**Hand-over after the visit to the prosthetic workshop**

The workshop fits, services and repairs arms for people who have lost a hand below the elbow. It wants a body-powered forearm prosthesis: the wearer works the hand with a cord from a shoulder harness. It would build 200 a year, each to a cast of one limb. The harness is theirs; its strap must attach to the cord.

The first wearer is a small adult who needs a left arm. Elbow to wrist is 265 mm. The stump ends 145 mm from the elbow and is about 60 mm across, 40 mm from its end.

- **Size and mass:** at most 470 mm from brim to closed fingertips, and 1.2 kg. The elbow must bend far enough to bring the hand to the mouth.
- **Grip:** it takes a 70 mm jar and holds a sheet of paper. It pinches a 13 mm object with at least 12 N. Holding must not need a steady pull.
- **Cord:** wearers can give 100 N and 40 mm in daily use. Their hardest pull is 200 N.
- **Carrying:** a 10 kg bag hangs from the fingers of the closed hand, without a pull on the cord. The other hand sets the wrist at any angle, and the wrist must not turn under that bag when the arm is raised level.
- **Knocks:** 100 N at a gripping fingertip or at the thumb.
- **Duty:** about 300 grasps a day, with a year between services.
- **Interfaces:** the workshop's wrists are 50 mm in diameter. Its hands and hooks have an M12 x 1.5 stud, and the wearer must be able to change them without tools.
- **Surroundings:** sweat, rain and kitchen splashes. The hand should look like a hand.
- **Repair:** stumps shrink, so what touches the limb must be renewable without rebuilding the arm. Worn parts must come out with hand tools.

**Design reasoning**

**A spring holds, the cord lets go**

The cord could close the hand or open it. Closing by cord gives a pinch that the wearer can feel and vary, but every held cup then needs a steady pull or a lock. The brief rules out the pull. So a spring closes the hand and the cord opens it.

**Both sides of the grip move**

If only the fingers moved, a 70 mm jar would need about 70 degrees at the knuckles, and the skin would have to stretch that far in one place. I let fingers and thumb turn 39 degrees each, joined by a cross link. The bone tips of index finger and thumb then stand about 92 mm apart. Less some 11 mm of soft pads, that leaves about 81 mm.

The cord turns a pulley at 15 mm radius through 127 degrees, which takes 33 mm of cord. A radius of 18 mm would use all 40 mm and cut the pull by a sixth. The pulley's rim would then reach 19.5 mm, and the thumb's hub begins 18.6 mm from the spindle. The pulley stays at 33 mm diameter.

**Carrying a bag on a dead centre**

A 10 kg bag pulls with 98 N. In the worst position of the arm it acts 52 mm from the knuckle, so it tries to open the fingers with 5.1 N m. With even gearing, no spring that a 100 N pull can open holds that: 100 N x 33 mm / 0.68 rad = 4.9 N m, before the skins take their share. A ratchet would hold at every opening, but needs a release that the wearer must work separately after every grasp.

Instead, the 7.5 mm crank on the pulley goes 6 degrees past its dead centre as the hand shuts. The drive link acts 15 mm from the knuckle and carries 5.1 N m / 15 mm = 340 N. Its line passes the spindle on the shut side, so the load presses the pulley harder onto its stop. The cord, acting on the pulley, still opens the hand.

To pass the dead centre the link must hook round the spindle. It is 3 mm 42CrMo4, 7 mm wide at the hook, whose middle lies 10.6 mm off the line of force. The hook's inner edge sees about 230 MPa, against a yield of about 400 even when annealed.

**The spring and its two ends of travel**

The torsion spring has 8.5 turns of 1.8 mm wire on a 31 mm mean diameter. Its rate is E d⁴ / (64 D n) = 128 N mm per radian. Wound 175 degrees it gives 390 N mm shut, and 675 N mm after 127 degrees more. At the cord that is 26 and 45 N.

On a 13 mm object the spring gives about 500 N mm, and the fingers turn 0.26 degrees per degree of pulley. Over the two tips' 128 mm of lever that makes 500 / 0.26 / 128 = 15 N. Three settings, 30 degrees apart, move this by about 2 N either way.

If the cord slips from wide open, the spring releases 0.53 N m x 2.2 rad = 1.2 J. A lug under the pulley meets a hard rubber pad in a steel block; I estimate a peak of 650 N. At the open end, the finger block's bar lands on a horn of each frame cheek. At a 200 N pull the two share about 450 N.

**Frame, bones and pivots**

At 200 a year, two cheeks laser-cut and bent from 2.5 mm S355 suit the frame better than a milled box: they open the mechanism from one side. Their pivot holes are reamed. A 100 N sideways knock at a fingertip, 100 mm ahead of the feet, becomes 270 N in each cheek and about 300 N at each M4 screw of the cheek in tension. An aluminium base lets those screws clamp metal on metal.

The finger block joins two curved fingers, a cross bar and two forks. It is investment-cast in A356, as is the thumb; milling would need many set-ups. Only the holes and threads are cut afterwards. The knock puts 118 MPa into the index bone where it is 5.4 by 6.4 mm. Ring and little finger are soft, on 3 mm spring wires.

Fingers and thumb turn on 5 mm pins in lined bushes, and the pulley in a bronze one. An eccentric between cross link and thumb moves the thumb's tip by 0.5 / 11.4 x 63.5 = 2.8 mm either way. It sets the pads to hold paper, and later takes up wear.

**A wrist that turns, holds and lets go**

The stump's end leaves 120 mm to the wrist face, and the wrist unit uses 44 mm of it. An adapter, tapped M12 x 1.5, screws onto the stud of any hand or hook and plugs into a 20 mm lined bush. A sprung catch enters the adapter's neck by 1.7 mm, and a button frees it.

The bag can act 28 mm off the wrist's axis, which asks for 2.7 N m. A brake disc between two phenolic washers gives 2 x 0.3 x 560 N x 13.4 mm = 4.5 N m. Two disc springs press it, and the cover seats on metal, so no screw sets the torque. Springs of 415 N would do when new, but with 0.2 mm worn off each washer and a friction of 0.25 they would hold only 2.3 N m. Braking through the catch would save length, but the catch would then be hard to press. A fingertip knock loads the lined bush with about 16 MPa at its ends.

Only a thin stainless liner is bonded into the forearm. The wrist body slides into it and is held by four M2 screws, so the whole brake draws out for repair.

**Two shells to one cast**

One shell would be lighter, but a shrunken stump would then scrap the arm. An inner socket nests in the forearm shell with 0.3 mm of gap over most of its seat, held by four M4 screws in posts whose flat heads are let into the socket's wall. A resin laminate could be thinner, but each wearer would need a positive form and two lay-ups. Sintered PA12 takes its shape straight from the scanned cast. It gets 3 mm at the rims and up to 4 mm along the limb, then sanding and lacquer against sweat. A cut-out in front frees the elbow's bend.

**Two skins**

A soft inner hand carries the finger pads and fills out the palm. Over it goes a 1.3 mm glove, which can be renewed alone. Both are moulded in silicone. The inner hand is slit through the thumb's web, so that only the glove stretches there.

**Cord, assembly and service**

The 2 mm nylon cord ends in a nipple in the pulley's rim. A printed guard runs 0.7 mm round the rim, so slack cord stays in its groove. The cord leaves the palm through a steel housing screwed in from outside, and ends in a loop for the harness strap.

The mechanism is stacked on the lower cheek, the spring going in slack; the upper cheek closes it. A screwdriver in the spindle winds the spring, and one screw holds it. Then come the inner hand, its ring, the hand plate and the glove. With the glove off, spring and thumb can be adjusted through openings in the inner hand.

**Check against the brief**

- Length: met, 426 mm against 470.
- Stump: met; the socket's hollow ends 145 mm from the elbow and is about 62 mm wide near the place measured.
- Mass: estimated at 1.03 kg without harness against 1.2 kg; to be weighed.
- Hand to mouth: to be tested on the wearer.
- Jar: it passes the 81 mm opening, but the tips then press close to its widest line, so the hold is to be tested. Paper: to be tested.
- Pinch: 15 N before friction, and 13 N on the weakest setting; to be tested against 12 N.
- Holding without a pull: met.
- Cord travel: 33 mm at the pulley against 40. The nylon's stretch at 77 N comes on top and is still to be measured; above 7 mm, it takes a stiffer cord. Force: 45 N for the spring and an estimated 32 N for the skins make 77 N before friction; to be tested against 100 N.
- Hardest pull, 200 N: the open stop takes about 450 N and the drive link 330, less than under the bag. The cord and its crimps are still to be worked out; to be tested.
- Bag on the closed hand: met by calculation with the handle on index and middle finger; the two soft fingers cannot carry it, so the wearer must be told never to hang a bag on them alone. Whether the workshop can take that limit is still to be asked; if not, they need cast bones too. How well the socket stays on the limb under 10 kg is to be tested on the wearer.
- Wrist under the bag: 4.5 N m against 2.7 when new. With 0.2 mm worn off each washer and a friction of only 0.25 I estimate 3.0, so the washers need checking at each service. The friction is still to be measured. To turn the new wrist, the other hand must give about 65 N at each edge of the palm. To be tested.
- Knocks: 118 MPa in the index bone, against a yield near 170 for the casting if heat-treated to T6, which the model doesn't name yet and the order must. At the thumb, 100 N x 49.5 mm / 11.4 mm puts about 430 N on the eccentric and its M3 screw, whose hold needs a sum; to be tested.
- A year's duty, about 110,000 grasps: to be tested. The spring reaches 1,230 MPa wide open, and about 1,360 on its strongest setting; a wire grade that lasts at this stress must still be chosen.
- Harness strap, wrist diameter and stud: met, with the cord's loop, 50 mm and M12 x 1.5. Tool-free change: met, but every further hand or hook needs its own adapter.
- Look of a hand: for the wearer to judge.
- Splashes: to be tested; the glove is the hand's only seal, so a torn one must be replaced at once. The wrist has none, so its brake must be tested wet and its springs for rust.
- Repair: met for socket, brake, spring and glove. Missed for the pressed bushes and pins, which need a press. The parts that hold them are therefore stocked with bushes and pins already pressed in, and changed whole with hand tools, at a higher price per repair. They are the wrist body, lower cheek, pulley, spring spacer, finger block and thumb.

The main trade-off is that the hand locks only when shut. Held open by a thick handle, it has the spring alone, good for an estimated 3.5 to 5 kg. With 10 kg on the fingers in the worst position, about 5 mm of cord is enough for the bag to open the hand. Safety against a stray pull under a heavy bag is therefore missed. It takes a lock, set by the other hand for heavy bags only, that keeps even 200 N from opening the shut hand. Still to be worked out are where it holds the pulley against 200 N x 15 mm = 3 N m, and how the other hand reaches it without piercing the glove, the only seal.

The model that follows still lacks the lock. Please hold back its release until the lock is built, and lock, brake and the other loads and duty left open above are tested; the ready-pressed spares can wait until the first service.

design.py (build123d, millimetres) builds the pieces and their assembly, and ends with product, the parts list, where each made piece names the folder of its shop programs. Its other words: bodies: what moves as one, the first standing still; joins: how the copies of a body hold; joints: a tree, each at 0 in the pose drawn; holds_by: the pair that keeps a setting, or hand, or load; flexible: thin and springy; stops: copies that meet at the end of a range; loops: pins that close a linkage; springs: their two ends; cables: drawn only; order: each copy with the way it comes from, and how far; show: about six seconds of the product at work; stands: false if it is held, hung or bolted down; mounted: what a wall, door or bench holds; limbs: a latch, tab or flap that bends as part of its piece; carries: the load of its use; yearly: how many are made in a year; spec: the ratings, loads, sizes and flows of such a product; turn: leaves its place by turning; aside: pushed off its place meanwhile; tools: tool points with their payload. Part 1 of 3:

FILE: design.py
"""Body-powered below-elbow prosthesis, left arm.

The arm's frame: the origin is the middle of the wrist ring's front face; x runs to the fingertips,
y to the back of the hand, z to the thumb side. A pull on the cord opens the hand; a spring closes it.
"""

import functools
import math

from build123d import *


ROLL, PITCH, AXIS_HEIGHT = 40, 4, 37.7

# ---- Forearm. Sections of the outer form: x, middle y, middle z, half width, half height, yaw
FOREARM = [
    (-9, 0, 0, 25, 25, 0),
    (-26, -1, 0, 25, 25, 0),
    (-46, -2.5, 0, 25.5, 25.5, 0),
    (-70, -4.5, 0, 28, 27.5, 0),
    (-98, -6.5, 0, 32, 31.5, 0),
    (-127, -8.5, 0, 36.5, 35, 0),
    (-156, -10.5, 0, 40, 38.5, 0),
    (-184, -12.5, 0, 42, 41, 0),
    (-209, -14.5, 0, 43, 42, 3),
    (-231, -17, 0.5, 43.5, 42, 7),
    (-249, -21.5, 1.5, 43, 41.5, 11),
    (-263, -27, 4, 42.5, 40, 14),
    (-275, -31, 8, 43.5, 38, 16),
    (-286, -32, 12, 47.5, 36, 17),
    (-297, -32.5, 15, 53.5, 35, 17),
    (-308, -33, 17, 61, 35, 17),
]
STUMP_END = [(-116, -8, 0, 12, 12, 0), (-121, -8, 0, 20, 20, 0), (-135, -9.5, 0, 31.5, 30.5, 0), (-158, -11, 0, 39, 38, 0)]
NESTED_FROM = 7  # the first section that socket and shell share
WALL, FULL_WALL = 3, 4  # at the rims; away from them nylon needs a little more wall than laminate
SOCKET_WALLS = {-135: FULL_WALL, -158: FULL_WALL, -184: FULL_WALL, -209: 3.6, -231: 3.2}  # at these sections it runs out toward the rim
STUMP_TIP = (6, 12)  # half widths of the hollow's first two sections
NEST_GAP = 0.3  # the shell's seat is the socket's own form, 40 to 100 long
NEST_RELIEF = {-209: 0.6, -231: 1.5, -249: 0.5}  # the socket is flatter under the shell's tongue, to swing past it
RIM = [(-5, -3), (-2.7, -1.3), (0, 1.2), (2.7, -1.3)]  # the rounded rim's arc: outward from the wall's middle, and past the trim line
SOCKET_TRIM = [(-286, 4, 14), (-278, 3, 22), (-265, -2, 30), (-254, -4, 33), (-243, -3, 35), (-232, -1, 35), (-223, 0, 34), (-215, -2, 35),
               (-209, -9, 37), (-206, -19, 37), (-205, -30, 34), (-206, -40, 28), (-211, -48, 20), (-220, -53, 12), (-231, -56, 8), (-243, -60, 7),
               (-254, -64, 6), (-264, -67, 4), (-273, -67, -1), (-280, -62, -7), (-287, -52, -13), (-293, -35, -16), (-297, -16, -14), (-297, -3, -7), (-293, 4, 4)]
SHELL_TRIM = [(-258, 14, 19), (-250, 10, 28), (-241, 6, 34), (-229, 5, 36), (-220, 4, 36), (-211, 1, 38), (-204, -5, 39), (-200, -15, 40), (-198, -28, 38),
              (-200, -39, 32), (-205, -46, 25), (-214, -53, 14), (-226, -57, 4), (-238, -60, -3), (-246, -59, -11),
              (-240, -48, -25), (-233, -30, -37), (-235, -8, -38), (-246, 12, -22), (-258, 16, -4), (-263, 14, 9)]
SHELL_SCREWS = [(-191, -6.5, 41), (-188, -37, 34), (-191, -19.5, -41), (-188, 11, -34)]
SHELL_SCREW_D, SHELL_SCREW_L, SHELL_SCREW_HOLE = 4, 6, 5.2
POST_D, POST_L, POST_SUNK, POST_HEAD, POST_THREAD_L, POST_RECESS = 5, 6, 0.1, (9, 1), 6.4, 9.5  # a binding post through both walls; its closed head lies flush in the socket

# ---- Wrist unit, along its own z
RING_D, RING_L = 50, 9  # standard lamination ring
LINER_OD, LINER_ID, LINER_L = 43, 40, 20  # only this is bonded into the shell; the body slides out of it with its brake
BOND_GAP, SHELL_BORE_END = 0.1, -45
BOND_GROOVES, BOND_GROOVE_W, BOND_GROOVE_DEPTH = (-17, -21, -25), 2, 0.5
LOCK_SCREW_AT, LOCK_SCREW_ANGLE, LOCK_SCREW_COUNT = -11.5, 20, 4
LOCK_SCREW_D, LOCK_SCREW_L, LOCK_SCREW_HOLE, LOCK_SCREW_DEPTH = 2, 8, 2.1, 10
FACE_D, FACE_PLATE_D, FACE_T, FACE_SEAT = 44, 43.7, 2.5, 1.6
FACE_SCREWS = [(x, y) for x in (-8, 8) for y in (-16, 16)]
FACE_SCREW_D, FACE_SCREW_L, FACE_SCREW_HEAD = 2.5, 8, 5.6
FACE_SCREW_HOLE, FACE_SCREW_SINK, FACE_SCREW_DEPTH = 2.9, 5.8, 7.5
STUD_D, STUD_PITCH, STUD_L, STUD_RELIEF = 12, 1.5, 12, (9.8, 2.5)  # M12 x 1.5, the standard stud of hands and hooks
ADAPTER_TAP_L, ADAPTER_HOLE_L = 15, 24
SPIGOT_D, NECK_D, NECK_L = 20, 16, 4.5
CONE_FROM, CONE_L = -22.5, 4.5  # 24 degrees, down to the neck's size: it pushes the catch aside
HEX_AF, HEX_END, HEX_BLANK_D, NOSE_D = 12, -34.5, 13.5, 9
BUSH_OD, BUSH_L, BUSH_FRONT, THROAT_D = 23, 20, -7, 21  # wrapped bush 20 x 23 x 20
CATCH_T, CATCH_W, CATCH_BACK, CATCH_FRONT, CATCH_R = 4, 26, -12, 17, 3.5
CATCH_STROKE, CATCH_PLAY, CATCH_LEAD = 2, 0.1, 1
SLOT_W, SEAT_RELIEF = 4.2, (3.2, 8)  # for the spring and the button's shank
KEYHOLE_D = 20.6  # the catch holds by 1.7 and lets go with 0.3 to spare
CATCH_SPRING_D, CATCH_SPRING_L, CATCH_SPRING_FREE, CATCH_SPRING_WIRE, CATCH_SPRING_COILS = 3.8, 9, 10.5, 0.6, 8  # 6.5 N at rest, 15 N pressed
BUTTON_D, BUTTON_SHANK, BUTTON_UNDER, BUTTON_TOP = 6, 3.9, 24.5, 29
BUTTON_THREAD, BUTTON_THREAD_L, BUTTON_RELIEF = 2, 4.5, (1.5, 1)
NOTCH_W, NOTCH_DEPTH, NOTCH_R, NOTCH_FLOOR = 7.6, 7, 3.2, 21
# The brake lies in the body's back, so that none of its force passes through the catch
BRAKE_D, BRAKE_T, BRAKE_HUB_L, BRAKE_MOUTH = 30, 3, 3, 14.5
BRAKE_SEAT, BRAKE_PLAY = -29, 0.2
WASHER_ID, WASHER_T, PRESSURE_ID, PRESSURE_T = 23.4, 1.5, 14, 1.5
EAR_W, EAR_SPAN, EAR_R = 6, 39, 1  # washers and pressure plate are keyed to the body
DISC_SPRING_OD, DISC_SPRING_ID, DISC_SPRING_T, DISC_SPRING_FREE, DISC_SPRING_COUNT = 25, 12.2, 0.7, 1.6, 2  # DIN 2093 C, in series
DISC_SPRING_SET = 0.55  # each: 560 N, and 4.5 N m at a friction of 0.3; with 0.2 worn off each washer and a friction of 0.25 still 3.0 N m
DISC_SPRING_BITE = 0.2  # each is drawn pressed, but for this much
BRAKE_COVER_D, BRAKE_COVER_T, BRAKE_COVER_PILOT = 39.8, 2.5, (12, 3.4)  # it seats on the body, so its screws set nothing; its pilot is longer than the free springs
BRAKE_SCREW_R, BRAKE_SCREW_COUNT, BRAKE_SCREW_D, BRAKE_SCREW_L, BRAKE_SCREW_HOLE, BRAKE_SCREW_DEPTH = 17.5, 4, 2.5, 8, 2.7, 7.5
M3, M3_HOLE, M4, M4_HOLE, M4_SINK = 3, 3.4, 4, 4.5, (8, 2.5)  # the counterbore takes a button head
CHAMFER, PIN_CHAMFER = 0.4, 0.3
RUN = 0.04  # a running fit, off the shaft
PIN_PRESS, BUSH_PRESS = 0.025, 0.04  # press fits, onto the shaft
DOWEL_PRESS = 0.02  # a bought pin's press fit, off the reamer
SOFT_SQUEEZE = 0.2  # of silicone, by what clamps it or passes through it

# ---- Hand plate and base. Only the plate's dark back shows
PLATE_D, PLATE_RIM, PLATE_FRONT, PLATE_BACK_D, PLATE_PLAY = 47.4, 4, 6.5, 43.5, 0.2
PLATE_SCREW_R, PLATE_SCREW_COUNT, PLATE_SCREW_L = 16.5, 3, 10
BASE_D, BASE_FRONT, CHANNEL_DEPTH = 41.5, 16, 1.5
PILOT_D, PILOT_L, REGISTER_L = 10, 2, 2.5
CHASSIS_SCREWS, CHASSIS_SCREW_L = [(x, y) for x in (-9, 9) for y in (-5.5, 5.5)], 8  # two to each foot, clamping metal on metal
RETAINER_ID, RETAINER_OD, RETAINER_L = 45, 47.2, 5

# ---- Grip mechanism, in the arm's frame, drawn closed. Pins, bushes and spring are greased. None of it shows
SPINDLE, KNUCKLE, THUMB_PIVOT = (35, 2), (67, 10), (53, -14)
SHEET, BEND_R, CHEEK = 2.5, 4, 17.5  # the cheeks' inner faces stand at plus and minus CHEEK
WEB_W, WEB_END, NOSE_R, SPANNER_BITE_R = 20, 1, 5, 6.5
HORN_AT, HORN_ANGLE, HORN_R, HORN_LEAD = 7.5, 80, 3, 2.5  # from the knuckle: the open hand's bar lands on the horns of both cheeks
PIN_D, PIN_HEAD, PIN_END = 5, (7, 1), 1  # past the clip
SPINDLE_END, SPINDLE_SEAT, SPINDLE_SLOT = 21, (3, 15), (1, 1.2)
CLIP, CLIP_T, CLIP_PLAY = (3.2, 7), 0.6, 0.05  # DIN 6799: groove, outside
PIVOT_BUSH_OD, PIVOT_BUSH_L = 7, 5  # wrapped bush 5 x 7 x 5
HUB_R, END_PLAY, CHEEK_PLAY = 5.5, 0.3, 0.2
PULLEY_D, PULLEY_LOW, PULLEY_T = 33, -9.5, 5.5
PULLEY_BUSH_BORE = 5.05  # it closes by 0.04 when pressed in
CORD_D, CORD_R, CORD_Z, GROOVE_W = 2, 15, -6.5, 2.4
NIPPLE_D, NIPPLE_L, NIPPLE_R, NIPPLE_ANGLE, NIPPLE_HOLE = 4, 4, 14.8, 120, 4.1  # the cord's barrel end lies in a pocket of the rim, in line with the groove, under the spring's first coil
PULLEY_TURN, DIGIT_TURN = 127, 40
CRANK_R, CRANK_ANGLE = 7.5, 173  # 6 degrees past dead centre: the carrying lock
LEVER_R, LEVER_ANGLE, LUG_R = 16, 238, 4
CROSS_R, CROSS_FINGER_ANGLE, CROSS_THUMB_ANGLE, CROSS_LUG = 12, 185, 43, (3, 8.5)
LINK_T, LINK_PLAY, LINK_PIN_D, LINK_PIN_HEAD, EYE_R, HUB_CLEAR = 3, 0.3, 4, (6, 1), 3.5, 0.8
PRONG_T = 3  # the finger block holds each link in a fork, on a loose pin between head and clip
ECCENTRIC_D, ECCENTRIC_THROW, ECCENTRIC_BORE, ECCENTRIC_HEX, ECCENTRIC_EYE_R = 6, 0.5, 3.1, (8, 1.5), 5  # sets the thumb's tip by 3 either way, when new and as the pins wear
ECCENTRIC_SCREW_L = 10
# The shut stop, from the spindle: a lug under the pulley lands on a rubber pad of Shore A 90, which takes the 1 J of a snap from wide open with about 650 N
STRIKER_FACE, STRIKER_INNER, STRIKER_R, STRIKER_H, OVERTRAVEL = -7, -4.5, 15.5, 7, 25  # the pulley may swing so many degrees into the pad
PAD_Y, PAD_L, PAD_W, PAD_T, PAD_HEAD, PAD_GRIP = -11, 12, 8, 6, (10, 3), 0.1
STOP_FROM, STOP_TO, STOP_W, STOP_CORNER_R = 0.5, 11.5, 14, 1.5
STOP_SCREW_AT, STOP_SCREW_SPAN, STOP_SCREW_L = 8.3, 7, 8
COIL_D, COIL_WIRE, COIL_PITCH, COIL_TURNS, COIL_START = 31, 1.8, 2.25, 8.5, 110
TANG_R, TANG_LENGTHS, COIL_PRELOAD = 7, (16, 14.5), 175  # tangs at the pulley and at the spacer; 390 N mm closed; 675 N mm and 1230 MPa open
PEG_D, PEG_L, PEGS_ALONG = 3, 8, (6, -4.5)  # the lower tang lies between two pegs, so far along from its middle
SPACER_D, SPACER_LOW, SPACER_CORNER_R, SPACER_SCREW_R, SPACER_SCREW_L, SPACER_TAP_L = 25, -0.5, 5, 8, 8, 9
LIP_FROM, LIP_TO, LIP_R, LIP_PLAY, LIP_GAP = 2, 6.2, 1, 0.1, 4.4  # the spacer's lip lies over the upper tang's tip, so far past the spindle, with a cutter's room under it
SETTINGS = [(225, 0), (180, 30), (270, -30)]  # a hole in the cheek, and the further preload at which one in the spacer meets it: 15, 17 or 13 N on a 13 mm block
BAR, BAR_R, BAR_ENDS, BAR_END_R, BAR_WEB = (77, 10.5), 4.5, (-28, 29.5), 2, 7  # across the knuckles
# The cast bones, as the inner hand is moulded round them: x, y, z, half thickness, half width
INDEX_BONE = [(*BAR, 24, 4.2, 3.8), (90, 5.7, 26.7, 4, 3.6), (102, 0.6, 26.8, 3.2, 3.4), (110.7, -7.8, 25.9, 2.7, 3.2), (114.3, -19.5, 25, 2.4, 3), (115.8, -31.5, 24, 1.8, 2.4)]
MIDDLE_BONE = [(*BAR, 9.5, 4.2, 4), (90, 7.3, 9.5, 4.2, 3.8), (103, 3, 9.5, 3.8, 3.5), (113, -6, 9.5, 3, 3.2), (116.3, -19, 9.7, 2.6, 3), (118.3, -32.5, 10.2, 1.9, 2.4)]
THUMB_BONE = [(*THUMB_PIVOT, 8, 4.8, 5.3), (63.5, -21.5, 12, 4.5, 5.3), (74.5, -29.5, 16, 4, 5), (86, -35.3, 18.3, 3.6, 5), (98, -39, 19.3, 3.5, 4.8), (110, -42, 20, 2, 3)]
BONE_TIP_R, POCKET_GAP = 1.2, 0.05
NIP = 1.4  # degrees by which fingers and thumb each stand further shut than the skins are moulded: 3.1 at the tips, less the glove's gap of 0.5
WIRE_D, WIRE_BEND_R, WIRE_TIP, WIRE_HOLE, WIRE_HOLE_L = 3, 12, 0.5, 3.1, 10  # spring-hard
WIRE_FLAT, WIRE_FLAT_L, WIRE_SCREW_AT, WIRE_SCREW_L = 0.4, 9, 4.5, 4  # a set screw bears on the flat
RING_WIRE, RING_WIRE_Z = [(72.5, 10), (110, 4), (121, -10), (123, -20)], -7.5
LITTLE_WIRE, LITTLE_WIRE_Z = [(72.5, 10.5), (105, 3), (112, -9.5)], -23.5

# ---- Cord
HOUSING_D, HOUSING_BORE = 4, 2.3
HOUSING = [(-46.5, -35, 5), (-26.5, -34.5, -1), (-5.5, -31.3, -5), (10, -27.5, CORD_Z)]
CORD_HEADING = 28  # from the guide to the pulley
GUIDE_MOUTH, GUIDE_TIP, GUIDE_D = 21, 13.5, 8  # back along the cord from the pulley
FERRULE_THREAD, FERRULE_PITCH, FERRULE_THREAD_L, FERRULE_D, FERRULE_L, FERRULE_FLOOR = 5, 0.8, 7, 6, 7, 1  # crimped on the housing, and screwed in from outside
GUIDE_FOOT_T, GUIDE_FOOT_TOPS = 3, (12, 5.5)  # on the palm's side and on the back's
GUIDE_SCREWS, GUIDE_SCREW_L = [(1.5, 15.5), (8, 14.2), (1.5, -15.5)], 8
GUARD_GAP, GUARD_T, GUARD_H, GUARD_END, GUARD_FLARE = 0.7, 2, 5, 140, 0.4  # a ring round the pulley keeps the slack cord in its groove
SLEEVE_ENDS, SLEEVE_WALL = [(-73, -19, 33), (-76, -11.5, 37)], 0.6
CORD_RUN = [(-56, -33, 11), (-65, -28, 21)]
CORD_LOOP = [(-83.5, 7, 39), (-85, 17.5, 39), (-83.5, 26.5, 39), (-78, 34, 39), (-71, 39.5, 39), (-63.5, 41.5, 39), (-58, 39, 39), (-56.5, 31.5, 39), (-59, 23.5, 39), (-63, 18, 39), (-70, 8, 39), (-74, -0.5, 39)]

# ---- The hand's form, as the control sections of one smooth skin
CUFF_R, CUFF_X = 25, (2.5, 8, 14)
# Palm: x, lag of the thumb's ball, back y, thumb's ball y, heel y, lowest z, highest z
PALM = [(24, 0, 27, -27.5, -27.5, -27.5, 27.5, 2.2), (38.5, 1, 28, -30.5, -28, -30, 31.5, 2.6), (54, 5, 29.5, -33.5, -28, -33.5, 35, 2.9), (69, 12.5, 28.5, -35.5, -17, -35, 36, 3.3)]
RAILS = [30, 52, 66, 86, 99, 120, 134, 160, 194, 216, 230, 249, 260, 268, 277, 286, 295, 305, 318, 336, 354, 10]  # round the palm, from the thumb side
# Digits: x, y, z, half thickness, half width
INDEX = [(82, 7, 27, 13, 8.5), (95, 2.5, 27.5, 8, 8), (103, -0.5, 27, 8, 7.5), (111, -6, 26, 6, 7), (115, -19.5, 25, 6, 6.5), (114.5, -29.5, 24, 6, 6.5), (117.5, -37.5, 23.5, 3.5, 5)]
MIDDLE = [(87.5, 8, 9.5, 12.5, 8), (97, 4, 9.5, 9.5, 8), (107.5, 1.5, 9.5, 7.5, 7.5), (114, -5, 9.5, 7, 7.5), (115.5, -18, 9.5, 6.5, 7), (118.5, -29, 10, 6.5, 7), (117, -38.5, 10.5, 4.5, 5)]
RING = [(86.5, 8.5, -8, 12, 7.5), (97, 6.5, -7.5, 8.5, 7.5), (107, 4.5, -7.5, 7, 7), (113.5, 0.5, -7.5, 6.5, 7), (121, -10.5, -7.5, 6.5, 6.5), (123, -18, -7.5, 6, 6.5), (124, -26.5, -7.5, 4.5, 5)]
LITTLE = [(84, 9.5, -24.5, 10, 7.5), (91, 7.5, -24, 7.5, 7), (99, 4.5, -23.5, 7, 7), (106, 1, -23.5, 6.5, 6.5), (109.5, -5, -23.5, 6.5, 6.5), (112, -9, -23.5, 6, 6), (116, -15, -23.5, 4.5, 4.5)]
THUMB = [(73, -30, 17.5, 9.5, 13.5), (82.5, -34, 18, 7.5, 10.5), (95, -37.5, 19, 8, 10), (102.5, -38, 19.5, 9.5, 9.5), (111.5, -42, 20, 6, 8.5), (115, -42.5, 20, 4.5, 5.5)]
THUMB_WEB = [(68, -9, 33.5), (65, -8.5, 22.5), (71.5, -12, 13.5), (74.5, -14, 2)]
GLOVE_WALL, GLOVE_GAP, BEAD_R, BEAD_D = 1.3, 0.05, 1, 49.6
CLEFT_FILL = 1.6  # between the fingers the skins' inner faces are drawn back toward the wrist, so that the glove keeps its wall
PINCH_ANGLE, PINCH_BELOW = -40, 5.5  # the plane in which thumb and fingertips meet, from the knuckle
COVER_WALL, COVER_NECK_WALL, COVER_HOLLOW = 2, 3, 88  # beyond this x the inner hand's digits are solid round their bones
SPANNER_HOLE_D, DRIVER_HOLE_D = 12, 5  # in the inner hand, over the eccentric and over the spring's setting
SLIT_W, SLIT_L, SLIT_END = 3, 20, -10  # the inner hand is slit through the thumb's web, so that only the glove stretches there
BAND_FROM, BAND_W, BAND_T, BAND_SEAM = 4, 7.5, 0.5, 0.3
HANDLE = (105, -26, 10)  # where a bag's handle lies in the closed hand


# ---- Places that follow from the sizes

def polar(centre, radius, angle):
    return centre[0] + radius * math.cos(math.radians(angle)), centre[1] + radius * math.sin(math.radians(angle))


def heading(a, b):
    return math.degrees(math.atan2(b[1] - a[1], b[0] - a[0]))


def on_cord(back):
    """A point of the cord's straight run, so far back from where it meets the pulley."""
    return Vector(*polar(polar(SPINDLE, CORD_R, CORD_HEADING - 90), -back, CORD_HEADING), CORD_Z)


def along_cord(back):
    """A plane across the cord's straight run, with z outward."""
    return Plane(on_cord(back), x_dir=(0, 0, 1), z_dir=on_cord(1) - on_cord(0))


def across(x):
    """A plane across the arm at x. Its z runs along the arm, and its x to the thumb side."""
    return Plane((x, 0, 0), x_dir=(0, 0, 1), z_dir=(1, 0, 0))


def prongs(link_low):
    """The levels of a fork's two prongs, below and above its link."""
    return [(z, z + PRONG_T) for z in (link_low - LINK_PLAY - PRONG_T, link_low + LINK_T + LINK_PLAY)]


def finger_turn(pulley_turn):
    crank = polar(SPINDLE, CRANK_R, CRANK_ANGLE - pulley_turn)
    reach = math.dist(KNUCKLE, crank)
    return heading(KNUCKLE, crank) % 360 + math.degrees(math.acos((reach ** 2 + LEVER_R ** 2 - DRIVE_LINK_L ** 2) / (2 * reach * LEVER_R))) - LEVER_ANGLE


SOCKET = STUMP_END + FOREARM[NESTED_FROM:]
POSE = Pos(0, 0, AXIS_HEIGHT) * Rot(0, PITCH, 0) * Rot(ROLL, 0, 0)
WRIST = across(0).location
PINCH = Pos(*KNUCKLE) * Rot(0, 0, PINCH_ANGLE)
FLIPPED = Rot(180, 0, 0)
UP = (Align.CENTER, Align.CENTER, Align.MIN)
DOWN = (Align.CENTER, Align.CENTER, Align.MAX)
CATCH_FLOOR = -FACE_SEAT - CATCH_T - CATCH_PLAY
CATCH_MID = (CATCH_FLOOR - FACE_SEAT) / 2
FACE_FRONT = FACE_T - FACE_SEAT
COLLAR_D, PLATE_BACK = LINER_ID - RUN, FACE_FRONT + PLATE_PLAY
BRAKE_BACK, DISC_SPRING_H = BRAKE_SEAT - WASHER_T - BRAKE_T, DISC_SPRING_FREE - DISC_SPRING_SET
PRESSURE_BACK = BRAKE_BACK - WASHER_T - PRESSURE_T
BODY_END = PRESSURE_BACK - DISC_SPRING_COUNT * DISC_SPRING_H
BRAKE_SCREWS = [polar((0, 0), BRAKE_SCREW_R, 360 * (k + 0.5) / BRAKE_SCREW_COUNT) for k in range(BRAKE_SCREW_COUNT)]
WEB_BACK, BAND_R = BASE_FRONT - CHANNEL_DEPTH, CUFF_R - SOFT_SQUEEZE
CHEEK_ROOT, CHEEK_OUT, HUB_END = WEB_BACK + SHEET + BEND_R, CHEEK + SHEET, CHEEK - END_PLAY
PIN_TAIL = CLIP_T + CLIP_PLAY + PIN_END  # from the groove's inner flank to the pin's end
FORK_T = LINK_T + 2 * (LINK_PLAY + PRONG_T)
PIN_GROOVE, LINK_GROOVE, CRANK_GROOVE = 2 * CHEEK_OUT + CHEEK_PLAY, FORK_T + LINK_PLAY, PULLEY_T + LINK_PLAY + LINK_T + CLIP_PLAY  # from under each pin's head
PULLEY_HIGH = PULLEY_LOW + PULLEY_T
PULLEY_BUSH_L, SPACER_FOOT = PULLEY_HIGH + CHEEK - CHEEK_PLAY, PULLEY_HIGH + CHEEK_PLAY
DRIVE_LOW, CROSS_LOW = PULLEY_LOW - LINK_PLAY - LINK_T, CROSS_LUG[1] + LINK_PLAY
LEVER_FORK, CROSS_FORK, ECCENTRIC_L = prongs(DRIVE_LOW), prongs(CROSS_LOW), LINK_T + 2 * LINK_PLAY
CRANK, LEVER = polar(SPINDLE, CRANK_R, CRANK_ANGLE), polar(KNUCKLE, LEVER_R, LEVER_ANGLE)
CROSS_FINGER, CROSS_THUMB = polar(KNUCKLE, CROSS_R, CROSS_FINGER_ANGLE), polar(THUMB_PIVOT, CROSS_R, CROSS_THUMB_ANGLE)
DRIVE_LINK_L, CROSS_LINK_L = math.dist(CRANK, LEVER), math.dist(CROSS_FINGER, CROSS_THUMB)
ECCENTRIC = Pos(*CROSS_THUMB, CROSS_LUG[1]) * Rot(0, 0, heading(CROSS_FINGER, CROSS_THUMB) + 90)  # in the middle of its range
ECCENTRIC_SCREW = ECCENTRIC * Pos(ECCENTRIC_THROW, 0)
CRANK_PIN, FORK_TOPS = Pos(*CRANK, PULLEY_HIGH) * FLIPPED, [Pos(*LEVER, LEVER_FORK[1][1]), Pos(*CROSS_FINGER, CROSS_FORK[1][1])]
FINGER_SEATS = [(Pos(*KNUCKLE, HUB_END), PIVOT_BUSH_OD, 2 * CHEEK_OUT), *[(mouth, LINK_PIN_D, FORK_T + 3) for mouth in FORK_TOPS]]  # mouth, diameter, depth
THUMB_SEAT = (Pos(*THUMB_PIVOT, HUB_END), PIVOT_BUSH_OD, 2 * CHEEK_OUT)
STOP = Pos(*SPINDLE, -CHEEK) * Pos(0, PAD_Y)
STOP_SCREWS = [(STOP_SCREW_AT, side * STOP_SCREW_SPAN / 2) for side in (-1, 1)]
PEGS = [polar(polar((0, 0), along, COIL_START), TANG_R - math.copysign(COIL_WIRE + PEG_D, along) / 2, COIL_START - 90) for along in PEGS_ALONG]
COIL_LOW, COIL_END = PULLEY_HIGH + CHEEK_PLAY + COIL_WIRE / 2, COIL_START + 360 * COIL_TURNS
SPACER_SCREWS = [polar((0, 0), SPACER_SCREW_R, angle - further) for angle, further in SETTINGS]
CHEEK_SCREWS = [polar(SPINDLE, SPACER_SCREW_R, angle) for angle, _ in SETTINGS]
PIVOTS = (SPINDLE, KNUCKLE, THUMB_PIVOT)
PLATE_SCREWS = [polar((0, 0), PLATE_SCREW_R, 360 * k / PLATE_SCREW_COUNT) for k in range(PLATE_SCREW_COUNT)]
WIRES = [Pos(*corners[0], z) * Rot(0, 0, heading(*corners[:2])) for corners, z in ((RING_WIRE, RING_WIRE_Z), (LITTLE_WIRE, LITTLE_WIRE_Z))]
WIRE_MOUTHS = [root * Pos(WIRE_HOLE_L, 0) * Rot(0, 90, 0) for root in WIRES]
WIRE_SCREWS = [root * Pos(WIRE_SCREW_AT, WIRE_D / 2 - WIRE_FLAT + WIRE_SCREW_L) * Rot(-90, 0, 0) for root in WIRES]
NIPPLE, NIPPLE_FLOOR = polar((0, 0), NIPPLE_R, NIPPLE_ANGLE), CORD_Z - NIPPLE_L / 2 - PULLEY_LOW
LOCK_SCREWS = [LOCK_SCREW_ANGLE + 360 * k / LOCK_SCREW_COUNT for k in range(LOCK_SCREW_COUNT)]


def lock_screw_place(angle):
    return Rot(0, 0, angle) * Pos(RING_D / 2, 0, LOCK_SCREW_AT) * Rot(0, 90, 0)


# ---- The forearm's form

def oval(wide, high):
    """An ellipse whose seam lies below, whichever way it is longer."""
    turns = [polar((0, 0), 1, angle) for angle in range(-90, 270, 20)]
    return Face(Wire(Edge.make_spline([Vector(wide * c, high * s) for c, s in turns], periodic=True)))


def limb_form(rows, walls):
    """A loft through the oval sections, each drawn in by its wall."""
    planes = [Plane(row[:3], x_dir=(*polar((0, 0), 1, row[5] + 90), 0), z_dir=(*polar((0, 0), 1, row[5]), 0)) for row in rows]
    sides = [[plane.from_local_coords(p) for p in ((row[3], 0), (-row[3], 0), (0, row[4]), (0, -row[4]))] for row, plane in zip(rows, planes)]
    with BuildPart() as form:
        for k, (row, plane, wall) in enumerate(zip(rows, planes, walls)):
            before, after = sides[max(k - 1, 0)], sides[min(k + 1, len(rows) - 1)]
            far, near, top, bottom = (wall / abs((b - a).normalized().dot(plane.z_dir)) for a, b in zip(before, after))
            with BuildSketch(plane), Locations(((near - far) / 2, (bottom - top) / 2)):
                add(oval(row[3] - (far + near) / 2, row[4] - (top + bottom) / 2))
        loft()
    return form.part


def wall_plane(form, point):
    """The plane that touches the form nearest to the point, with z outward."""
    skin = form.faces().sort_by(SortBy.AREA)[-1]
    foot = skin.closest_points(Vector(point))[0]
    return Plane(foot, z_dir=skin.normal_at(foot))


def trimmed(wall, middle, trim, count=80):
    """The wall, cut off along the trim line with a rounded rim."""
    line = Edge.make_spline([Vector(p) for p in trim], periodic=True)
    spots = [wall_plane(middle, line @ (k / count)) for k in range(count)]
    ways = [(spots[(k + 1) % count].origin - spots[k - 1].origin).cross(spot.z_dir).normalized() for k, spot in enumerate(spots)]
    rails = [Edge.make_spline([spot.origin + spot.z_dir * out + way * ahead for spot, way in zip(spots, ways)], periodic=True, parameters=list(range(count + 1))) for out, ahead in RIM]
    return max(wall.split(Shell.make_loft([Wire(rail) for rail in rails]).face(), Keep.ALL), key=lambda piece: piece.bounding_box().max.X)


@functools.cache
def forearm_form(depth=0):
    return limb_form(FOREARM, [depth] * len(FOREARM))


def socket_form(rows, depth):
    return limb_form(rows, [0] + [depth] * (len(rows) - 1))


def shell_screw_places():
    return [wall_plane(forearm_form(), p).location for p in SHELL_SCREWS]


def make_inner_socket():
    rows = [(x, y - relief / 2, z, wide - relief / 2, high, yaw) for x, y, z, wide, high, yaw in SOCKET for relief in [NEST_RELIEF.get(x, 0)]]
    outside = WALL + NEST_GAP
    hollow = [*[(row[0] - FULL_WALL, *row[1:3], r, r, 0) for row, r in zip(rows, STUMP_TIP)], *rows[2:]]
    walls = [0, 0] + [outside + SOCKET_WALLS.get(row[0], WALL) for row in rows[2:]]
    with BuildPart() as socket:
        add(trimmed(socket_form(rows, outside) - limb_form(hollow, walls), socket_form(rows, outside + WALL / 2), SOCKET_TRIM))
        with Locations(*shell_screw_places()):
            Hole(POST_D / 2, outside + FULL_WALL)
            with Locations((0, 0, -POST_SUNK - POST_L)):
                Cylinder(POST_RECESS / 2, FULL_WALL, align=DOWN, mode=Mode.SUBTRACT)
    return socket.part


def make_forearm_shell():
    hollow = limb_form(FOREARM[:NESTED_FROM + 1], [FULL_WALL] * (NESTED_FROM + 1))
    with BuildPart() as shell:
        add(trimmed(forearm_form() - socket_form(SOCKET, WALL) - hollow, forearm_form(WALL / 2), SHELL_TRIM))
        with BuildSketch(Plane.XY):  # seat of the liner, and room for the brake
            bore, room, step = LINER_OD / 2 + BOND_GAP, LINER_ID / 2 + NEST_GAP, -RING_L - LINER_L - BOND_GAP
            Polygon((-RING_L, 0), (-RING_L, bore + CHAMFER), (-RING_L - CHAMFER, bore), (step, bore), (step, room), (SHELL_BORE_END, room), (SHELL_BORE_END, 0), align=None)
        revolve(axis=Axis.X, mode=Mode.SUBTRACT)
        with Locations(*shell_screw_places()):
            Hole(SHELL_SCREW_HOLE / 2, 2 * WALL)
        with Locations(*[WRIST * lock_screw_place(angle) for angle in LOCK_SCREWS]):
            Cylinder(LOCK_SCREW_HOLE / 2, 2 * LOCK_SCREW_L, mode=Mode.SUBTRACT)
    return shell.part


# ---- The hand's form: a net of control sections, smoothed into one skin

def palm_section(row, share):
    """Points round the palm. With share they crowd from even steps toward the rails that lead into the digits."""
    x, lag, back, ball, heel, low, high, n = row
    points = []
    for k, rail in enumerate(RAILS):
        even = RAILS[0] + 360 * k / len(RAILS)
        c, s = polar((0, 0), 1, even + share * ((rail - even + 180) % 360 - 180))
        c, s = (v / (abs(c) ** n + abs(s) ** n) ** (1 / n) for v in (c, s))
        t = min(max((c + 0.55) / 0.9, 0), 1)
        thumbward = t * t * (3 - 2 * t)
        front = heel + (ball - heel) * thumbward
        points.append(Vector(x - lag * thumbward * (1 - s) / 2, (back + front + s * (back - front)) / 2, (high + low + c * (high - low)) / 2))
    return points


def digit_planes(rows):
    """A plane across the digit at each row: x toward a finger's back or the thumb's pad, y along the knuckle's axis."""
    angles = [heading(rows[max(k - 1, 0)], rows[min(k + 1, len(rows) - 1)]) for k in range(len(rows))]
    return [Plane(row[:3], x_dir=(*polar((0, 0), 1, a + 90), 0), z_dir=(*polar((0, 0), 1, a), 0)) for row, a in zip(rows, angles)]


@functools.cache
def hand_net():
    """Control points, the four-sided meshes between them, the rings of the digits beyond their roots, and the meshes of the clefts."""
    points, meshes, clefts = [], [], []

    def ring(section):
        points.extend(section)
        return list(range(len(points) - len(section), len(points)))

    def strip(a, b):
        meshes.extend((a[k], b[k], b[k + 1], a[k + 1]) for k in range(len(a) - 1))

    def tube(rings):
        for a, b in zip(rings, rings[1:]):
            strip(a + a[:1], b + b[:1])

    def digit(rows, sides, swell):
        spots = [polar((0, 0), swell, 90 - 360 * (k + 0.5) / sides) for k in range(sides)]
        rings = [ring([plane.from_local_coords((u * row[3], v * row[4])) for u, v in spots]) for row, plane in zip(rows, digit_planes(rows))]
        tube(rings)
        strip(rings[-1][:sides // 2], rings[-1][:sides // 2 - 1:-1])
        return rings

    r = CUFF_R * 3 / (2 + math.cos(2 * math.pi / len(RAILS)))
    palm = [ring(palm_section((x, 0, r, -r, -r, -r, r, 2), 0)) for x in CUFF_X]
    palm += [ring(palm_section(row, (k + 1) / len(PALM))) for k, row in enumerate(PALM)]
    fingers = [digit(rows, 4, 1.5) for rows in (INDEX, MIDDLE, RING, LITTLE)]
    (thumb, *thumb_rings), web = digit(THUMB, 8, 1.11), ring([Vector(p) for p in THUMB_WEB])
    backs, pads = [v for f in fingers for v in f[0][:2]], [v for f in fingers for v in f[0][:1:-1]]
    for k in (1, 3, 5):  # the clefts between the fingers
        strip(backs[k:k + 2], pads[k:k + 2])
        clefts.append(meshes[-1])
    strip(pads[:4], web)
    strip(web, thumb[:4])
    tube(palm + [backs + pads[:2:-1] + [web[3]] + thumb[3:] + [thumb[0], web[0], pads[0]]])
    return points, meshes, [section for finger in fingers for section in finger[2:]] + thumb_rings[1:], clefts


def smoothed(points, fill=0):
    """The Bezier net of each mesh, and the skin's point and outward normal at each control point. fill deepens the clefts."""
    _, meshes, _, clefts = hand_net()
    count = [sum(v in mesh for mesh in meshes) for v in range(len(points))]
    corners = [mesh[k:] + mesh[:k] for mesh in meshes for k in range(4)]
    inner = {(v, a): (points[v] * n + (points[a] + points[b]) * 2 + points[o]) / (n + 5) for v, a, o, b in corners for n in [4 if count[v] == 2 else count[v]]}
    for cleft in clefts:
        for side in zip(cleft, cleft[1:] + cleft[:1]):
            inner[side] -= Vector(fill, 0, 0)
    edge, fans, normals = {}, [[] for _ in points], [Vector() for _ in points]
    for v, a, _, b in corners:
        for w in (a, b):
            if (v, w) not in inner or (w, v) not in inner:  # on the cuff's open edge
                edge[v, w] = (points[v] * 2 + points[w]) / 3
                fans[v].append(edge[v, w])
        if (v, b) in inner:
            edge[v, b] = (inner[v, a] + inner[v, b]) / 2
            fans[v] += [edge[v, b]] * (count[v] > 2)
    skin = [sum(fan, Vector()) / len(fan) for fan in fans]
    for v, a, _, b in corners:
        normals[v] += (edge[v, a] - skin[v]).cross(edge[v, b] - skin[v])
    nets = [[[skin[a], edge[a, d], edge[d, a], skin[d]], [edge[a, b], inner[a, b], inner[d, a], edge[d, c]],
             [edge[b, a], inner[b, c], inner[c, d], edge[c, d]], [skin[b], edge[b, c], edge[c, b], skin[c]]] for a, b, c, d in meshes]
    return nets, skin, [n.normalized() for n in normals]


@functools.cache
def hand_form(depth=0, neck=0, slender=False):
    """The solid hand, drawn in by depth, and by neck more at the cuff. slender closes the digits down to their cores."""
    points, _, digit_rings, _ = hand_net()
    _, skin, normals = smoothed(points)
    if depth:
        goal = [p - n * (depth + neck * (k < len(CUFF_X) * len(RAILS))) for k, (p, n) in enumerate(zip(skin, normals))]
        for _ in range(6):
            points = [p + want - got for p, want, got in zip(points, goal, skin)]
            skin = smoothed(points)[1]
    if slender:
        for ring in digit_rings:
            middle = sum((points[v] for v in ring), Vector()) / len(ring)
            for v in ring:
                points[v] = middle + (points[v] - middle).normalized() * WIRE_D
    nets = smoothed(points, CLEFT_FILL if depth else 0)[0]
    patches = [Face.make_bezier_surface(net) for net in nets]
    cuff = Wire([edge for patch in patches for edge in patch.edges() if max(v.X for v in edge.vertices()) < CUFF_X[0] + 0.01])
    return Solid(Shell([*patches, Face(cuff)])).fix()


@functools.cache
def housing_path():
    end, way = on_cord(GUIDE_MOUTH + FERRULE_L), (on_cord(0) - on_cord(1))
    first = (Vector(HOUSING[1]) - Vector(HOUSING[0]) + Vector(0, -1, 0)).normalized()
    return Wire([Edge.make_spline([*map(Vector, HOUSING), end], [first, way]), Edge.make_line(end, on_cord(GUIDE_MOUTH + FERRULE_FLOOR))])


def rod_along(path, d):
    with BuildPart() as rod:
        with BuildSketch(Plane(path @ 0, z_dir=path % 0)):
            Circle(d / 2)
        sweep(path=path)
    return rod.part


def housing_hole():
    """What forms the slanted hole for the housing's ferrule in the glove and the inner hand."""
    return Solid.make_cylinder(FERRULE_D / 2 - SOFT_SQUEEZE, GUIDE_MOUTH + 2 * FERRULE_L - GUIDE_TIP, along_cord(GUIDE_TIP))


def glove_outside():
    with BuildPart() as form:
        add(hand_form())
        with Locations(across(CUFF_X[0]).location):
            Torus(BEAD_D / 2, BEAD_R)  # the cuff's rolled edge
    return form.part


def make_glove():
    """It is built square to the plane of the pinch, along which thumb and fingers bend apart."""
    with BuildPart() as glove, Locations(PINCH.inverse()):
        add(glove_outside())
        add(hand_form(GLOVE_WALL), mode=Mode.SUBTRACT)
        add(housing_hole(), mode=Mode.SUBTRACT)
    return glove.part


def inner_hand_outside():
    with BuildPart() as form:
        add(hand_form(GLOVE_WALL + GLOVE_GAP))
        with BuildSketch(Plane.XY):  # the neck that the retaining ring squeezes
            neck, shoulder = RETAINER_ID / 2 + SOFT_SQUEEZE, PLATE_FRONT + RETAINER_L
            Polygon((0, 0), (PLATE_FRONT, 0), (PLATE_FRONT, neck), (shoulder, neck), (shoulder, RING_D), (0, RING_D), align=None)
        revolve(axis=Axis.X, mode=Mode.SUBTRACT)
    return form.part


@functools.cache
def inner_hand_inside():
    """The palm's hollow, and the pockets for the guide, the bones and the wires."""
    with BuildPart() as hollow:
        add(hand_form(GLOVE_WALL + GLOVE_GAP + COVER_WALL, COVER_NECK_WALL - COVER_WALL, True))
        split(bisect_by=across(COVER_HOLLOW), keep=Keep.BOTTOM)
        with BuildSketch(along_cord(GUIDE_TIP)):
            Circle(GUIDE_D / 2 + BOND_GAP)
        extrude(amount=GUIDE_MOUTH - GUIDE_TIP + BOND_GAP)
        add([bone([(*row[:3], row[3] + POCKET_GAP, row[4] + POCKET_GAP) for row in rows]) for rows in (INDEX_BONE, MIDDLE_BONE, THUMB_BONE)])
        add([root * rod_along(wire_path(corners), WIRE_D + 2 * POCKET_GAP) for root, corners in zip(WIRES, (RING_WIRE, LITTLE_WIRE))])
    return hollow.part


def inner_hand_openings():
    """Ways for a box spanner, a screwdriver and a key, and the slit in the web."""
    with BuildPart() as openings:
        with BuildSketch(Plane.XY.offset(CHEEK_OUT)):
            with Locations(CROSS_THUMB):
                Circle(SPANNER_HOLE_D / 2)
            with Locations(SPINDLE):
                Circle(DRIVER_HOLE_D / 2)
            SlotArc(Edge.make_circle(SPACER_SCREW_R, Plane(SPINDLE), min(SETTINGS)[0], max(SETTINGS)[0]), DRIVER_HOLE_D)
        extrude(amount=CHEEK_OUT)
        with BuildSketch(Plane(CROSS_THUMB, x_dir=(0, 0, 1), z_dir=(*polar((0, 0), 1, PINCH_ANGLE), 0))):
            with Locations((SLIT_END / 2 + CHEEK_OUT, 0)):
                SlotOverall(2 * CHEEK_OUT - SLIT_END, SLIT_W)
        extrude(amount=SLIT_L)
    return openings.part


def make_inner_hand():
    """The soft cover of the whole mechanism, with the pads of all five digits. It is built square to the plane of the pinch."""
    with BuildPart() as cover, Locations(PINCH.inverse()):
        add(inner_hand_outside())
        add(inner_hand_inside(), mode=Mode.SUBTRACT)
        add(housing_hole(), mode=Mode.SUBTRACT)
        add(inner_hand_openings(), mode=Mode.SUBTRACT)
    return cover.part


def make_cuff_band():
    with BuildPart() as band:
        with BuildSketch():
            Circle(BAND_R + BAND_T)
            Circle(BAND_R, mode=Mode.SUBTRACT)
            with Locations((BAND_R, 0)):
                Rectangle(4 * BAND_T, BAND_SEAM, mode=Mode.SUBTRACT)  # the seam, which the weld fills
        extrude(amount=BAND_W)
    return band.part


# ---- Wrist unit

def turned(profile):
    """A round piece about z, from the (radius, z) corners of its half section."""
    with BuildPart() as piece:
        with BuildSketch(Plane.XZ):
            Polygon(*profile, align=None)
        revolve(axis=Axis.Z)
    return piece.part


def drilled(d, depth):
    """A blind hole down from z = 0, with the drill's point."""
    return turned([(0, 0), (d / 2, 0), (d / 2, -depth), (0, -depth - d / 2 * math.tan(math.radians(31)))])


def seat(d, depth):
    """A reamed hole down from z = 0, with a lead-in."""
    return turned([(0, 0), (d / 2 + PIN_CHAMFER, 0), (d / 2, -PIN_CHAMFER), (d / 2, -depth), (0, -depth)])


def catch_pocket():
    with BuildSketch() as pocket:
        back, foot = CATCH_BACK - CATCH_STROKE, CATCH_BACK - CATCH_SPRING_L
        with Locations(((back + CATCH_FRONT) / 2, 0)):
            RectangleRounded(CATCH_FRONT - back, CATCH_W + 2 * CATCH_PLAY, CATCH_R - 0.3)
        with Locations((foot, 0)):
            Rectangle(RING_D / 2 + SLOT_W - foot, SLOT_W, align=(Align.MIN, Align.CENTER))
        with Locations((foot + SEAT_RELIEF[0] / 2, 0)):
            SlotOverall(SEAT_RELIEF[1], SEAT_RELIEF[0], rotation=90)  # leaves the spring a flat seat
    return pocket.sketch


def make_wrist_liner():
    with BuildPart() as liner:
        with Locations((0, 0, -RING_L - LINER_L)):
            add(tube(LINER_OD, LINER_ID, LINER_L, PIN_CHAMFER))
        with BuildSketch(Plane.XZ), Locations(*[(LINER_OD / 2, z) for z in BOND_GROOVES]):
            Rectangle(2 * BOND_GROOVE_DEPTH, BOND_GROOVE_W)  # keys for the resin
        revolve(axis=Axis.Z, mode=Mode.SUBTRACT)
        with Locations(*[lock_screw_place(angle) for angle in LOCK_SCREWS]):
            Hole(LOCK_SCREW_HOLE / 2, LOCK_SCREW_L)
    return liner.part


def make_wrist_body():
    ring, collar, brake, end, c = RING_D / 2, COLLAR_D / 2, BRAKE_D / 2 + BRAKE_PLAY, BODY_END, CHAMFER
    with BuildPart() as body:
        add(turned([(FACE_D / 2, -FACE_SEAT), (FACE_D / 2, -c), (FACE_D / 2 + c, 0), (ring - c, 0), (ring, -c), (ring, -RING_L), (collar, -RING_L), (collar, end + c), (collar - c, end),
                    (brake, end), (brake, BRAKE_SEAT), (BUSH_OD / 2 + c, BRAKE_SEAT), (BUSH_OD / 2, BRAKE_SEAT + c), (BUSH_OD / 2, BUSH_FRONT), (THROAT_D / 2, BUSH_FRONT), (THROAT_D / 2, -FACE_SEAT)]))
        with Locations((0, 0, BRAKE_SEAT)):
            Box(EAR_W + BRAKE_PLAY, RING_D, BRAKE_SEAT - end, align=DOWN, mode=Mode.SUBTRACT)  # keyways
        extrude(catch_pocket(), amount=CATCH_FLOOR, mode=Mode.SUBTRACT)
        with BuildSketch(Plane.YZ.offset(NOTCH_FLOOR)):
            RectangleRounded(NOTCH_W, 2 * NOTCH_DEPTH, NOTCH_R)
        extrude(amount=RING_D, mode=Mode.SUBTRACT)
        with Locations(*[(x, y, -FACE_SEAT) for x, y in FACE_SCREWS]):
            add(drilled(FACE_SCREW_D, FACE_SCREW_DEPTH), mode=Mode.SUBTRACT)
        with Locations(*[Pos(x, y, end) * FLIPPED for x, y in BRAKE_SCREWS]):
            add(drilled(BRAKE_SCREW_D, BRAKE_SCREW_DEPTH), mode=Mode.SUBTRACT)
        with Locations(*[lock_screw_place(angle) for angle in LOCK_SCREWS]):
            add(drilled(LOCK_SCREW_D, LOCK_SCREW_DEPTH), mode=Mode.SUBTRACT)
    return body.part


def make_face_plate():
    with BuildPart() as plate:
        with BuildSketch():
            Circle(FACE_PLATE_D / 2)
            Circle(KEYHOLE_D / 2, mode=Mode.SUBTRACT)
        extrude(amount=FACE_T)
        with Locations(*[(x, y, FACE_T) for x, y in FACE_SCREWS]):
            CounterSinkHole(FACE_SCREW_HOLE / 2, FACE_SCREW_SINK / 2, counter_sink_angle=90)
    return plate.part


def make_catch():
    """The far edge of its hole stands in the adapter's neck; pressed in, the hole lets the adapter go."""
    with BuildPart() as catch:
        with BuildSketch(), Locations(((CATCH_BACK + CATCH_FRONT) / 2, 0)):
            RectangleRounded(CATCH_FRONT - CATCH_BACK, CATCH_W, CATCH_R)
        extrude(amount=CATCH_T / 2, both=True)
        with Locations((CATCH_STROKE, 0, CATCH_T / 2)):
            CounterSinkHole(KEYHOLE_D / 2, KEYHOLE_D / 2 + CATCH_LEAD, counter_sink_angle=90)
        with BuildSketch(Plane.YZ.offset(CATCH_STROKE)):
            Circle(BUTTON_THREAD / 2)
        extrude(amount=CATCH_FRONT, mode=Mode.SUBTRACT)
    return catch.part


def make_button():
    """z = 0 is the shoulder that bears on the catch."""
    under, top, r, thread = BUTTON_UNDER - CATCH_FRONT, BUTTON_TOP - CATCH_FRONT, BUTTON_D / 2, BUTTON_THREAD / 2
    with BuildPart() as button:
        with BuildSketch(Plane.XZ):
            with BuildLine():
                Polyline((0, top), (0, -BUTTON_THREAD_L), (thread - 0.3, -BUTTON_THREAD_L), (thread, 0.3 - BUTTON_THREAD_L), (thread, -BUTTON_RELIEF[1]), (BUTTON_RELIEF[0] / 2, -BUTTON_RELIEF[1]),
                         (BUTTON_RELIEF[0] / 2, 0), (BUTTON_SHANK / 2, 0), (BUTTON_SHANK / 2, under), (r, under), (r, top - r))
                RadiusArc((r, top - r), (0, top), -r)
            make_face()
        revolve(axis=Axis.Z)
    return button.part

def tube(outside, inside, length, edge=0.0):
    with BuildPart() as piece:
        with BuildSketch():
            Circle(outside / 2)
            Circle(inside / 2, mode=Mode.SUBTRACT)
        extrude(amount=length)
        if edge:
            chamfer(piece.edges().filter_by(GeomType.CIRCLE), edge)
    return piece.part


def make_catch_spring():
    return tube(CATCH_SPRING_D, CATCH_SPRING_D - 2 * CATCH_SPRING_WIRE, CATCH_SPRING_L)


def eared_ring(inside, thickness):
    with BuildPart() as ring:
        with BuildSketch():
            Circle(BRAKE_D / 2)
            RectangleRounded(EAR_W, EAR_SPAN, EAR_R)
            Circle(inside / 2, mode=Mode.SUBTRACT)
        extrude(amount=thickness)
    return ring.part


def make_friction_washer():
    return eared_ring(WASHER_ID, WASHER_T)


def make_brake_disc():
    """It turns with the adapter's hexagon, between the two washers; its hub runs in the body's bore."""
    r, hub, top, c = BRAKE_D / 2, BUSH_OD / 2 - RUN, BRAKE_T + BRAKE_HUB_L, PIN_CHAMFER
    with BuildPart() as disc:
        add(turned([(0, 0), (r, 0), (r, BRAKE_T - c), (r - c, BRAKE_T), (hub, BRAKE_T), (hub, top - c), (hub - c, top), (0, top)]))
        with Locations((0, 0, top)):
            CounterSinkHole(HEX_AF / 4, BRAKE_MOUTH / 2, counter_sink_angle=90)
        with BuildSketch():
            RegularPolygon(HEX_AF / 2, 6, major_radius=False)
        extrude(amount=top, mode=Mode.SUBTRACT)
    return disc.part


def make_pressure_plate():
    """It takes the disc spring's edge, and spreads its force over the rear washer."""
    return eared_ring(PRESSURE_ID, PRESSURE_T)


def make_brake_cover():
    """z = 0 is the face that seats on the body; its pilot centres the disc springs."""
    r, pilot, top, back, c = BRAKE_COVER_D / 2, BRAKE_COVER_PILOT[0] / 2, BRAKE_COVER_PILOT[1], -BRAKE_COVER_T, PIN_CHAMFER
    with BuildPart() as cover:
        add(turned([(0, back), (r - c, back), (r, back + c), (r, 0), (pilot, 0), (pilot, top - c), (pilot - c, top), (0, top)]))
        with Locations(*BRAKE_SCREWS):
            Hole(BRAKE_SCREW_HOLE / 2, 2 * BRAKE_COVER_T)
    return cover.part


# ---- Hand adapter, plate, base and chassis

def make_hand_adapter():
    """It screws onto the stud of any hand or hook, and plugs into the wrist."""
    r, neck, neck_end, cone_end, c = (SPIGOT_D - RUN) / 2, NECK_D / 2, CATCH_FLOOR + NECK_L, CONE_FROM - CONE_L, CHAMFER
    blank, nose = HEX_BLANK_D / 2, NOSE_D / 2
    with BuildPart() as adapter:
        add(turned([(0, HEX_END), (nose, HEX_END), (blank, HEX_END + blank - nose), (blank, cone_end), (neck, cone_end), (r, CONE_FROM), (r, CATCH_FLOOR), (neck, CATCH_FLOOR), (neck, neck_end),
                    (r, neck_end), (r, PLATE_BACK - c), (r - c, PLATE_BACK), (0, PLATE_BACK)]))
        with BuildSketch(Plane.XY.offset(HEX_END)):
            Circle(r)
            RegularPolygon(HEX_AF / 2 - RUN, 6, major_radius=False, mode=Mode.SUBTRACT)
        extrude(amount=cone_end - HEX_END, mode=Mode.SUBTRACT)
        with Locations((0, 0, PLATE_BACK)):
            add(seat(STUD_D, ADAPTER_TAP_L), mode=Mode.SUBTRACT)
            add(drilled(STUD_D - STUD_PITCH, ADAPTER_HOLE_L), mode=Mode.SUBTRACT)
    return adapter.part


def make_hand_plate():
    stud, root, back, plate, c = STUD_D / 2, STUD_RELIEF[0] / 2, PLATE_BACK_D / 2, PLATE_D / 2, CHAMFER
    tip, relief, pilot, top = PLATE_BACK - STUD_L, PLATE_BACK - STUD_RELIEF[1], (PILOT_D - 2 * RUN) / 2, PLATE_FRONT + PILOT_L
    with BuildPart() as piece:
        add(turned([(0, tip), (root, tip), (stud, tip + stud - root), (stud, relief), (root, relief), (root, PLATE_BACK), (back - c, PLATE_BACK), (back, PLATE_BACK + c), (back, PLATE_RIM),
                    (plate - c, PLATE_RIM), (plate, PLATE_RIM + c), (plate, PLATE_FRONT - c), (plate - c, PLATE_FRONT), (pilot, PLATE_FRONT), (pilot, top - c), (pilot - c, top), (0, top)]))
        with Locations(*[Pos(x, y, PLATE_BACK) * FLIPPED for x, y in PLATE_SCREWS]):
            CounterBoreHole(M4_HOLE / 2, M4_SINK[0] / 2, M4_SINK[1])
    return piece.part


def make_hand_base():
    r, floor, c = BASE_D / 2, PLATE_FRONT + REGISTER_L, CHAMFER
    with BuildPart() as base:
        add(turned([(0, floor), (PILOT_D / 2, floor), (PILOT_D / 2, PLATE_FRONT + c), (PILOT_D / 2 + c, PLATE_FRONT), (r - c, PLATE_FRONT), (r, PLATE_FRONT + c), (r, BASE_FRONT - 2 * c), (r - 2 * c, BASE_FRONT), (0, BASE_FRONT)]))
        with Locations((0, 0, WEB_BACK)):
            Box(2 * BASE_D, WEB_W + 2 * CHEEK_PLAY, BASE_FRONT, align=UP, mode=Mode.SUBTRACT)  # keys both halves of the chassis
        with Locations(*[Pos(x, y, PLATE_FRONT) * FLIPPED for x, y in CHASSIS_SCREWS]):
            CounterBoreHole(M4_HOLE / 2, M4_SINK[0] / 2, M4_SINK[1])
        for places, d in ((PLATE_SCREWS, M4), (GUIDE_SCREWS, M3)):
            with Locations(*places):
                Hole(d / 2, 2 * BASE_FRONT)
    return base.part


def make_retaining_ring():
    return tube(RETAINER_OD, RETAINER_ID, RETAINER_L, PIN_CHAMFER)


def between(a, ra, b, rb):
    """Two circles and what lies between them."""
    angle = heading(a, b)
    lean = math.degrees(math.acos((ra - rb) / math.dist(a, b)))
    with BuildSketch() as outline:
        Polygon(polar(a, ra, angle - lean), polar(b, rb, angle - lean), polar(b, rb, angle + lean), polar(a, ra, angle + lean), align=None)
        for centre, r in ((a, ra), (b, rb)):
            with Locations(centre):
                Circle(r)
    return outline.sketch


def cheek_outline():
    """A cheek from the end of its bend outward."""
    corners = [(CHEEK_ROOT + SHEET, -WEB_W / 2), (CHEEK_ROOT + SHEET, WEB_W / 2)]
    low, high = (polar(pivot, NOSE_R, heading(pivot, corner) + side * math.degrees(math.acos(NOSE_R / math.dist(pivot, corner))))
                 for pivot, corner, side in zip((THUMB_PIVOT, KNUCKLE), corners, (1, -1)))
    reach, shut = math.dist(KNUCKLE, BAR), heading(KNUCKLE, BAR)
    opened = shut + finger_turn(PULLEY_TURN)
    with BuildSketch() as cheek:
        Polygon((CHEEK_ROOT, -WEB_W / 2), corners[0], low, THUMB_PIVOT, KNUCKLE, high, corners[1], (CHEEK_ROOT, WEB_W / 2), align=None)
        add(between(THUMB_PIVOT, NOSE_R, KNUCKLE, NOSE_R))
        add(between(KNUCKLE, NOSE_R, polar(KNUCKLE, HORN_AT, HORN_ANGLE), HORN_R))
        SlotArc(Edge.make_circle(reach, Plane(KNUCKLE), shut, opened - HORN_LEAD), 2 * (BAR_R + END_PLAY), mode=Mode.SUBTRACT)  # the bar's swing
        with Locations(polar(KNUCKLE, reach, opened)):
            Circle(BAR_R + RUN / 2, mode=Mode.SUBTRACT)  # and its seat
        with Locations(CROSS_THUMB):
            Circle(SPANNER_BITE_R, mode=Mode.SUBTRACT)  # lets a box spanner onto the eccentric, and clears the drive link's pin
    return cheek.sketch


def chassis_half(side):
    """A cheek and its half of the web; side is 1 for the upper, -1 for the lower. The mechanism is stacked on the lower, and the upper goes on last."""
    with BuildPart() as half:
        with BuildSketch(Plane.XZ):
            with Locations((CHEEK_ROOT + CHEEK, 0)):
                RectangleRounded(2 * (CHEEK_OUT + BEND_R), 2 * CHEEK_OUT, BEND_R + SHEET)
                RectangleRounded(2 * (CHEEK + BEND_R), 2 * CHEEK, BEND_R, mode=Mode.SUBTRACT)
            with Locations((CHEEK_ROOT / 2, side * (WEB_END + CHEEK))):
                Rectangle(CHEEK_ROOT, 2 * CHEEK, mode=Mode.INTERSECT)
        extrude(amount=WEB_W / 2, both=True)
        with BuildSketch(Plane.XY.offset(side * CHEEK)):
            add(cheek_outline())
        extrude(amount=side * SHEET)
        with Locations(*pivot_mouths(side)):
            add(seat(PIN_D, 2 * SHEET), mode=Mode.SUBTRACT)
        with Locations(across(WEB_BACK).location), Locations(*CHASSIS_SCREWS):
            Hole(M4 / 2, 2 * SHEET)
    return half.part


def pivot_mouths(side):
    """The holes' lead-ins face the way that the pins come from."""
    under = CHEEK if side > 0 else -CHEEK_OUT
    return [Pos(*pivot, -CHEEK) if (pivot, side) == (SPINDLE, -1) else Pos(*pivot, under) * FLIPPED for pivot in PIVOTS]


def make_lower_chassis():
    with BuildPart() as chassis:
        add(chassis_half(-1))
        with Locations(STOP), Locations(*STOP_SCREWS):
            Hole(M3_HOLE / 2, 2 * SHEET)
    return chassis.part


def make_upper_chassis():
    with BuildPart() as chassis:
        add(chassis_half(1))
        with Locations(*[(x, y, CHEEK) for x, y in CHEEK_SCREWS]):
            Hole(M3_HOLE / 2, 2 * SHEET)
    return chassis.part
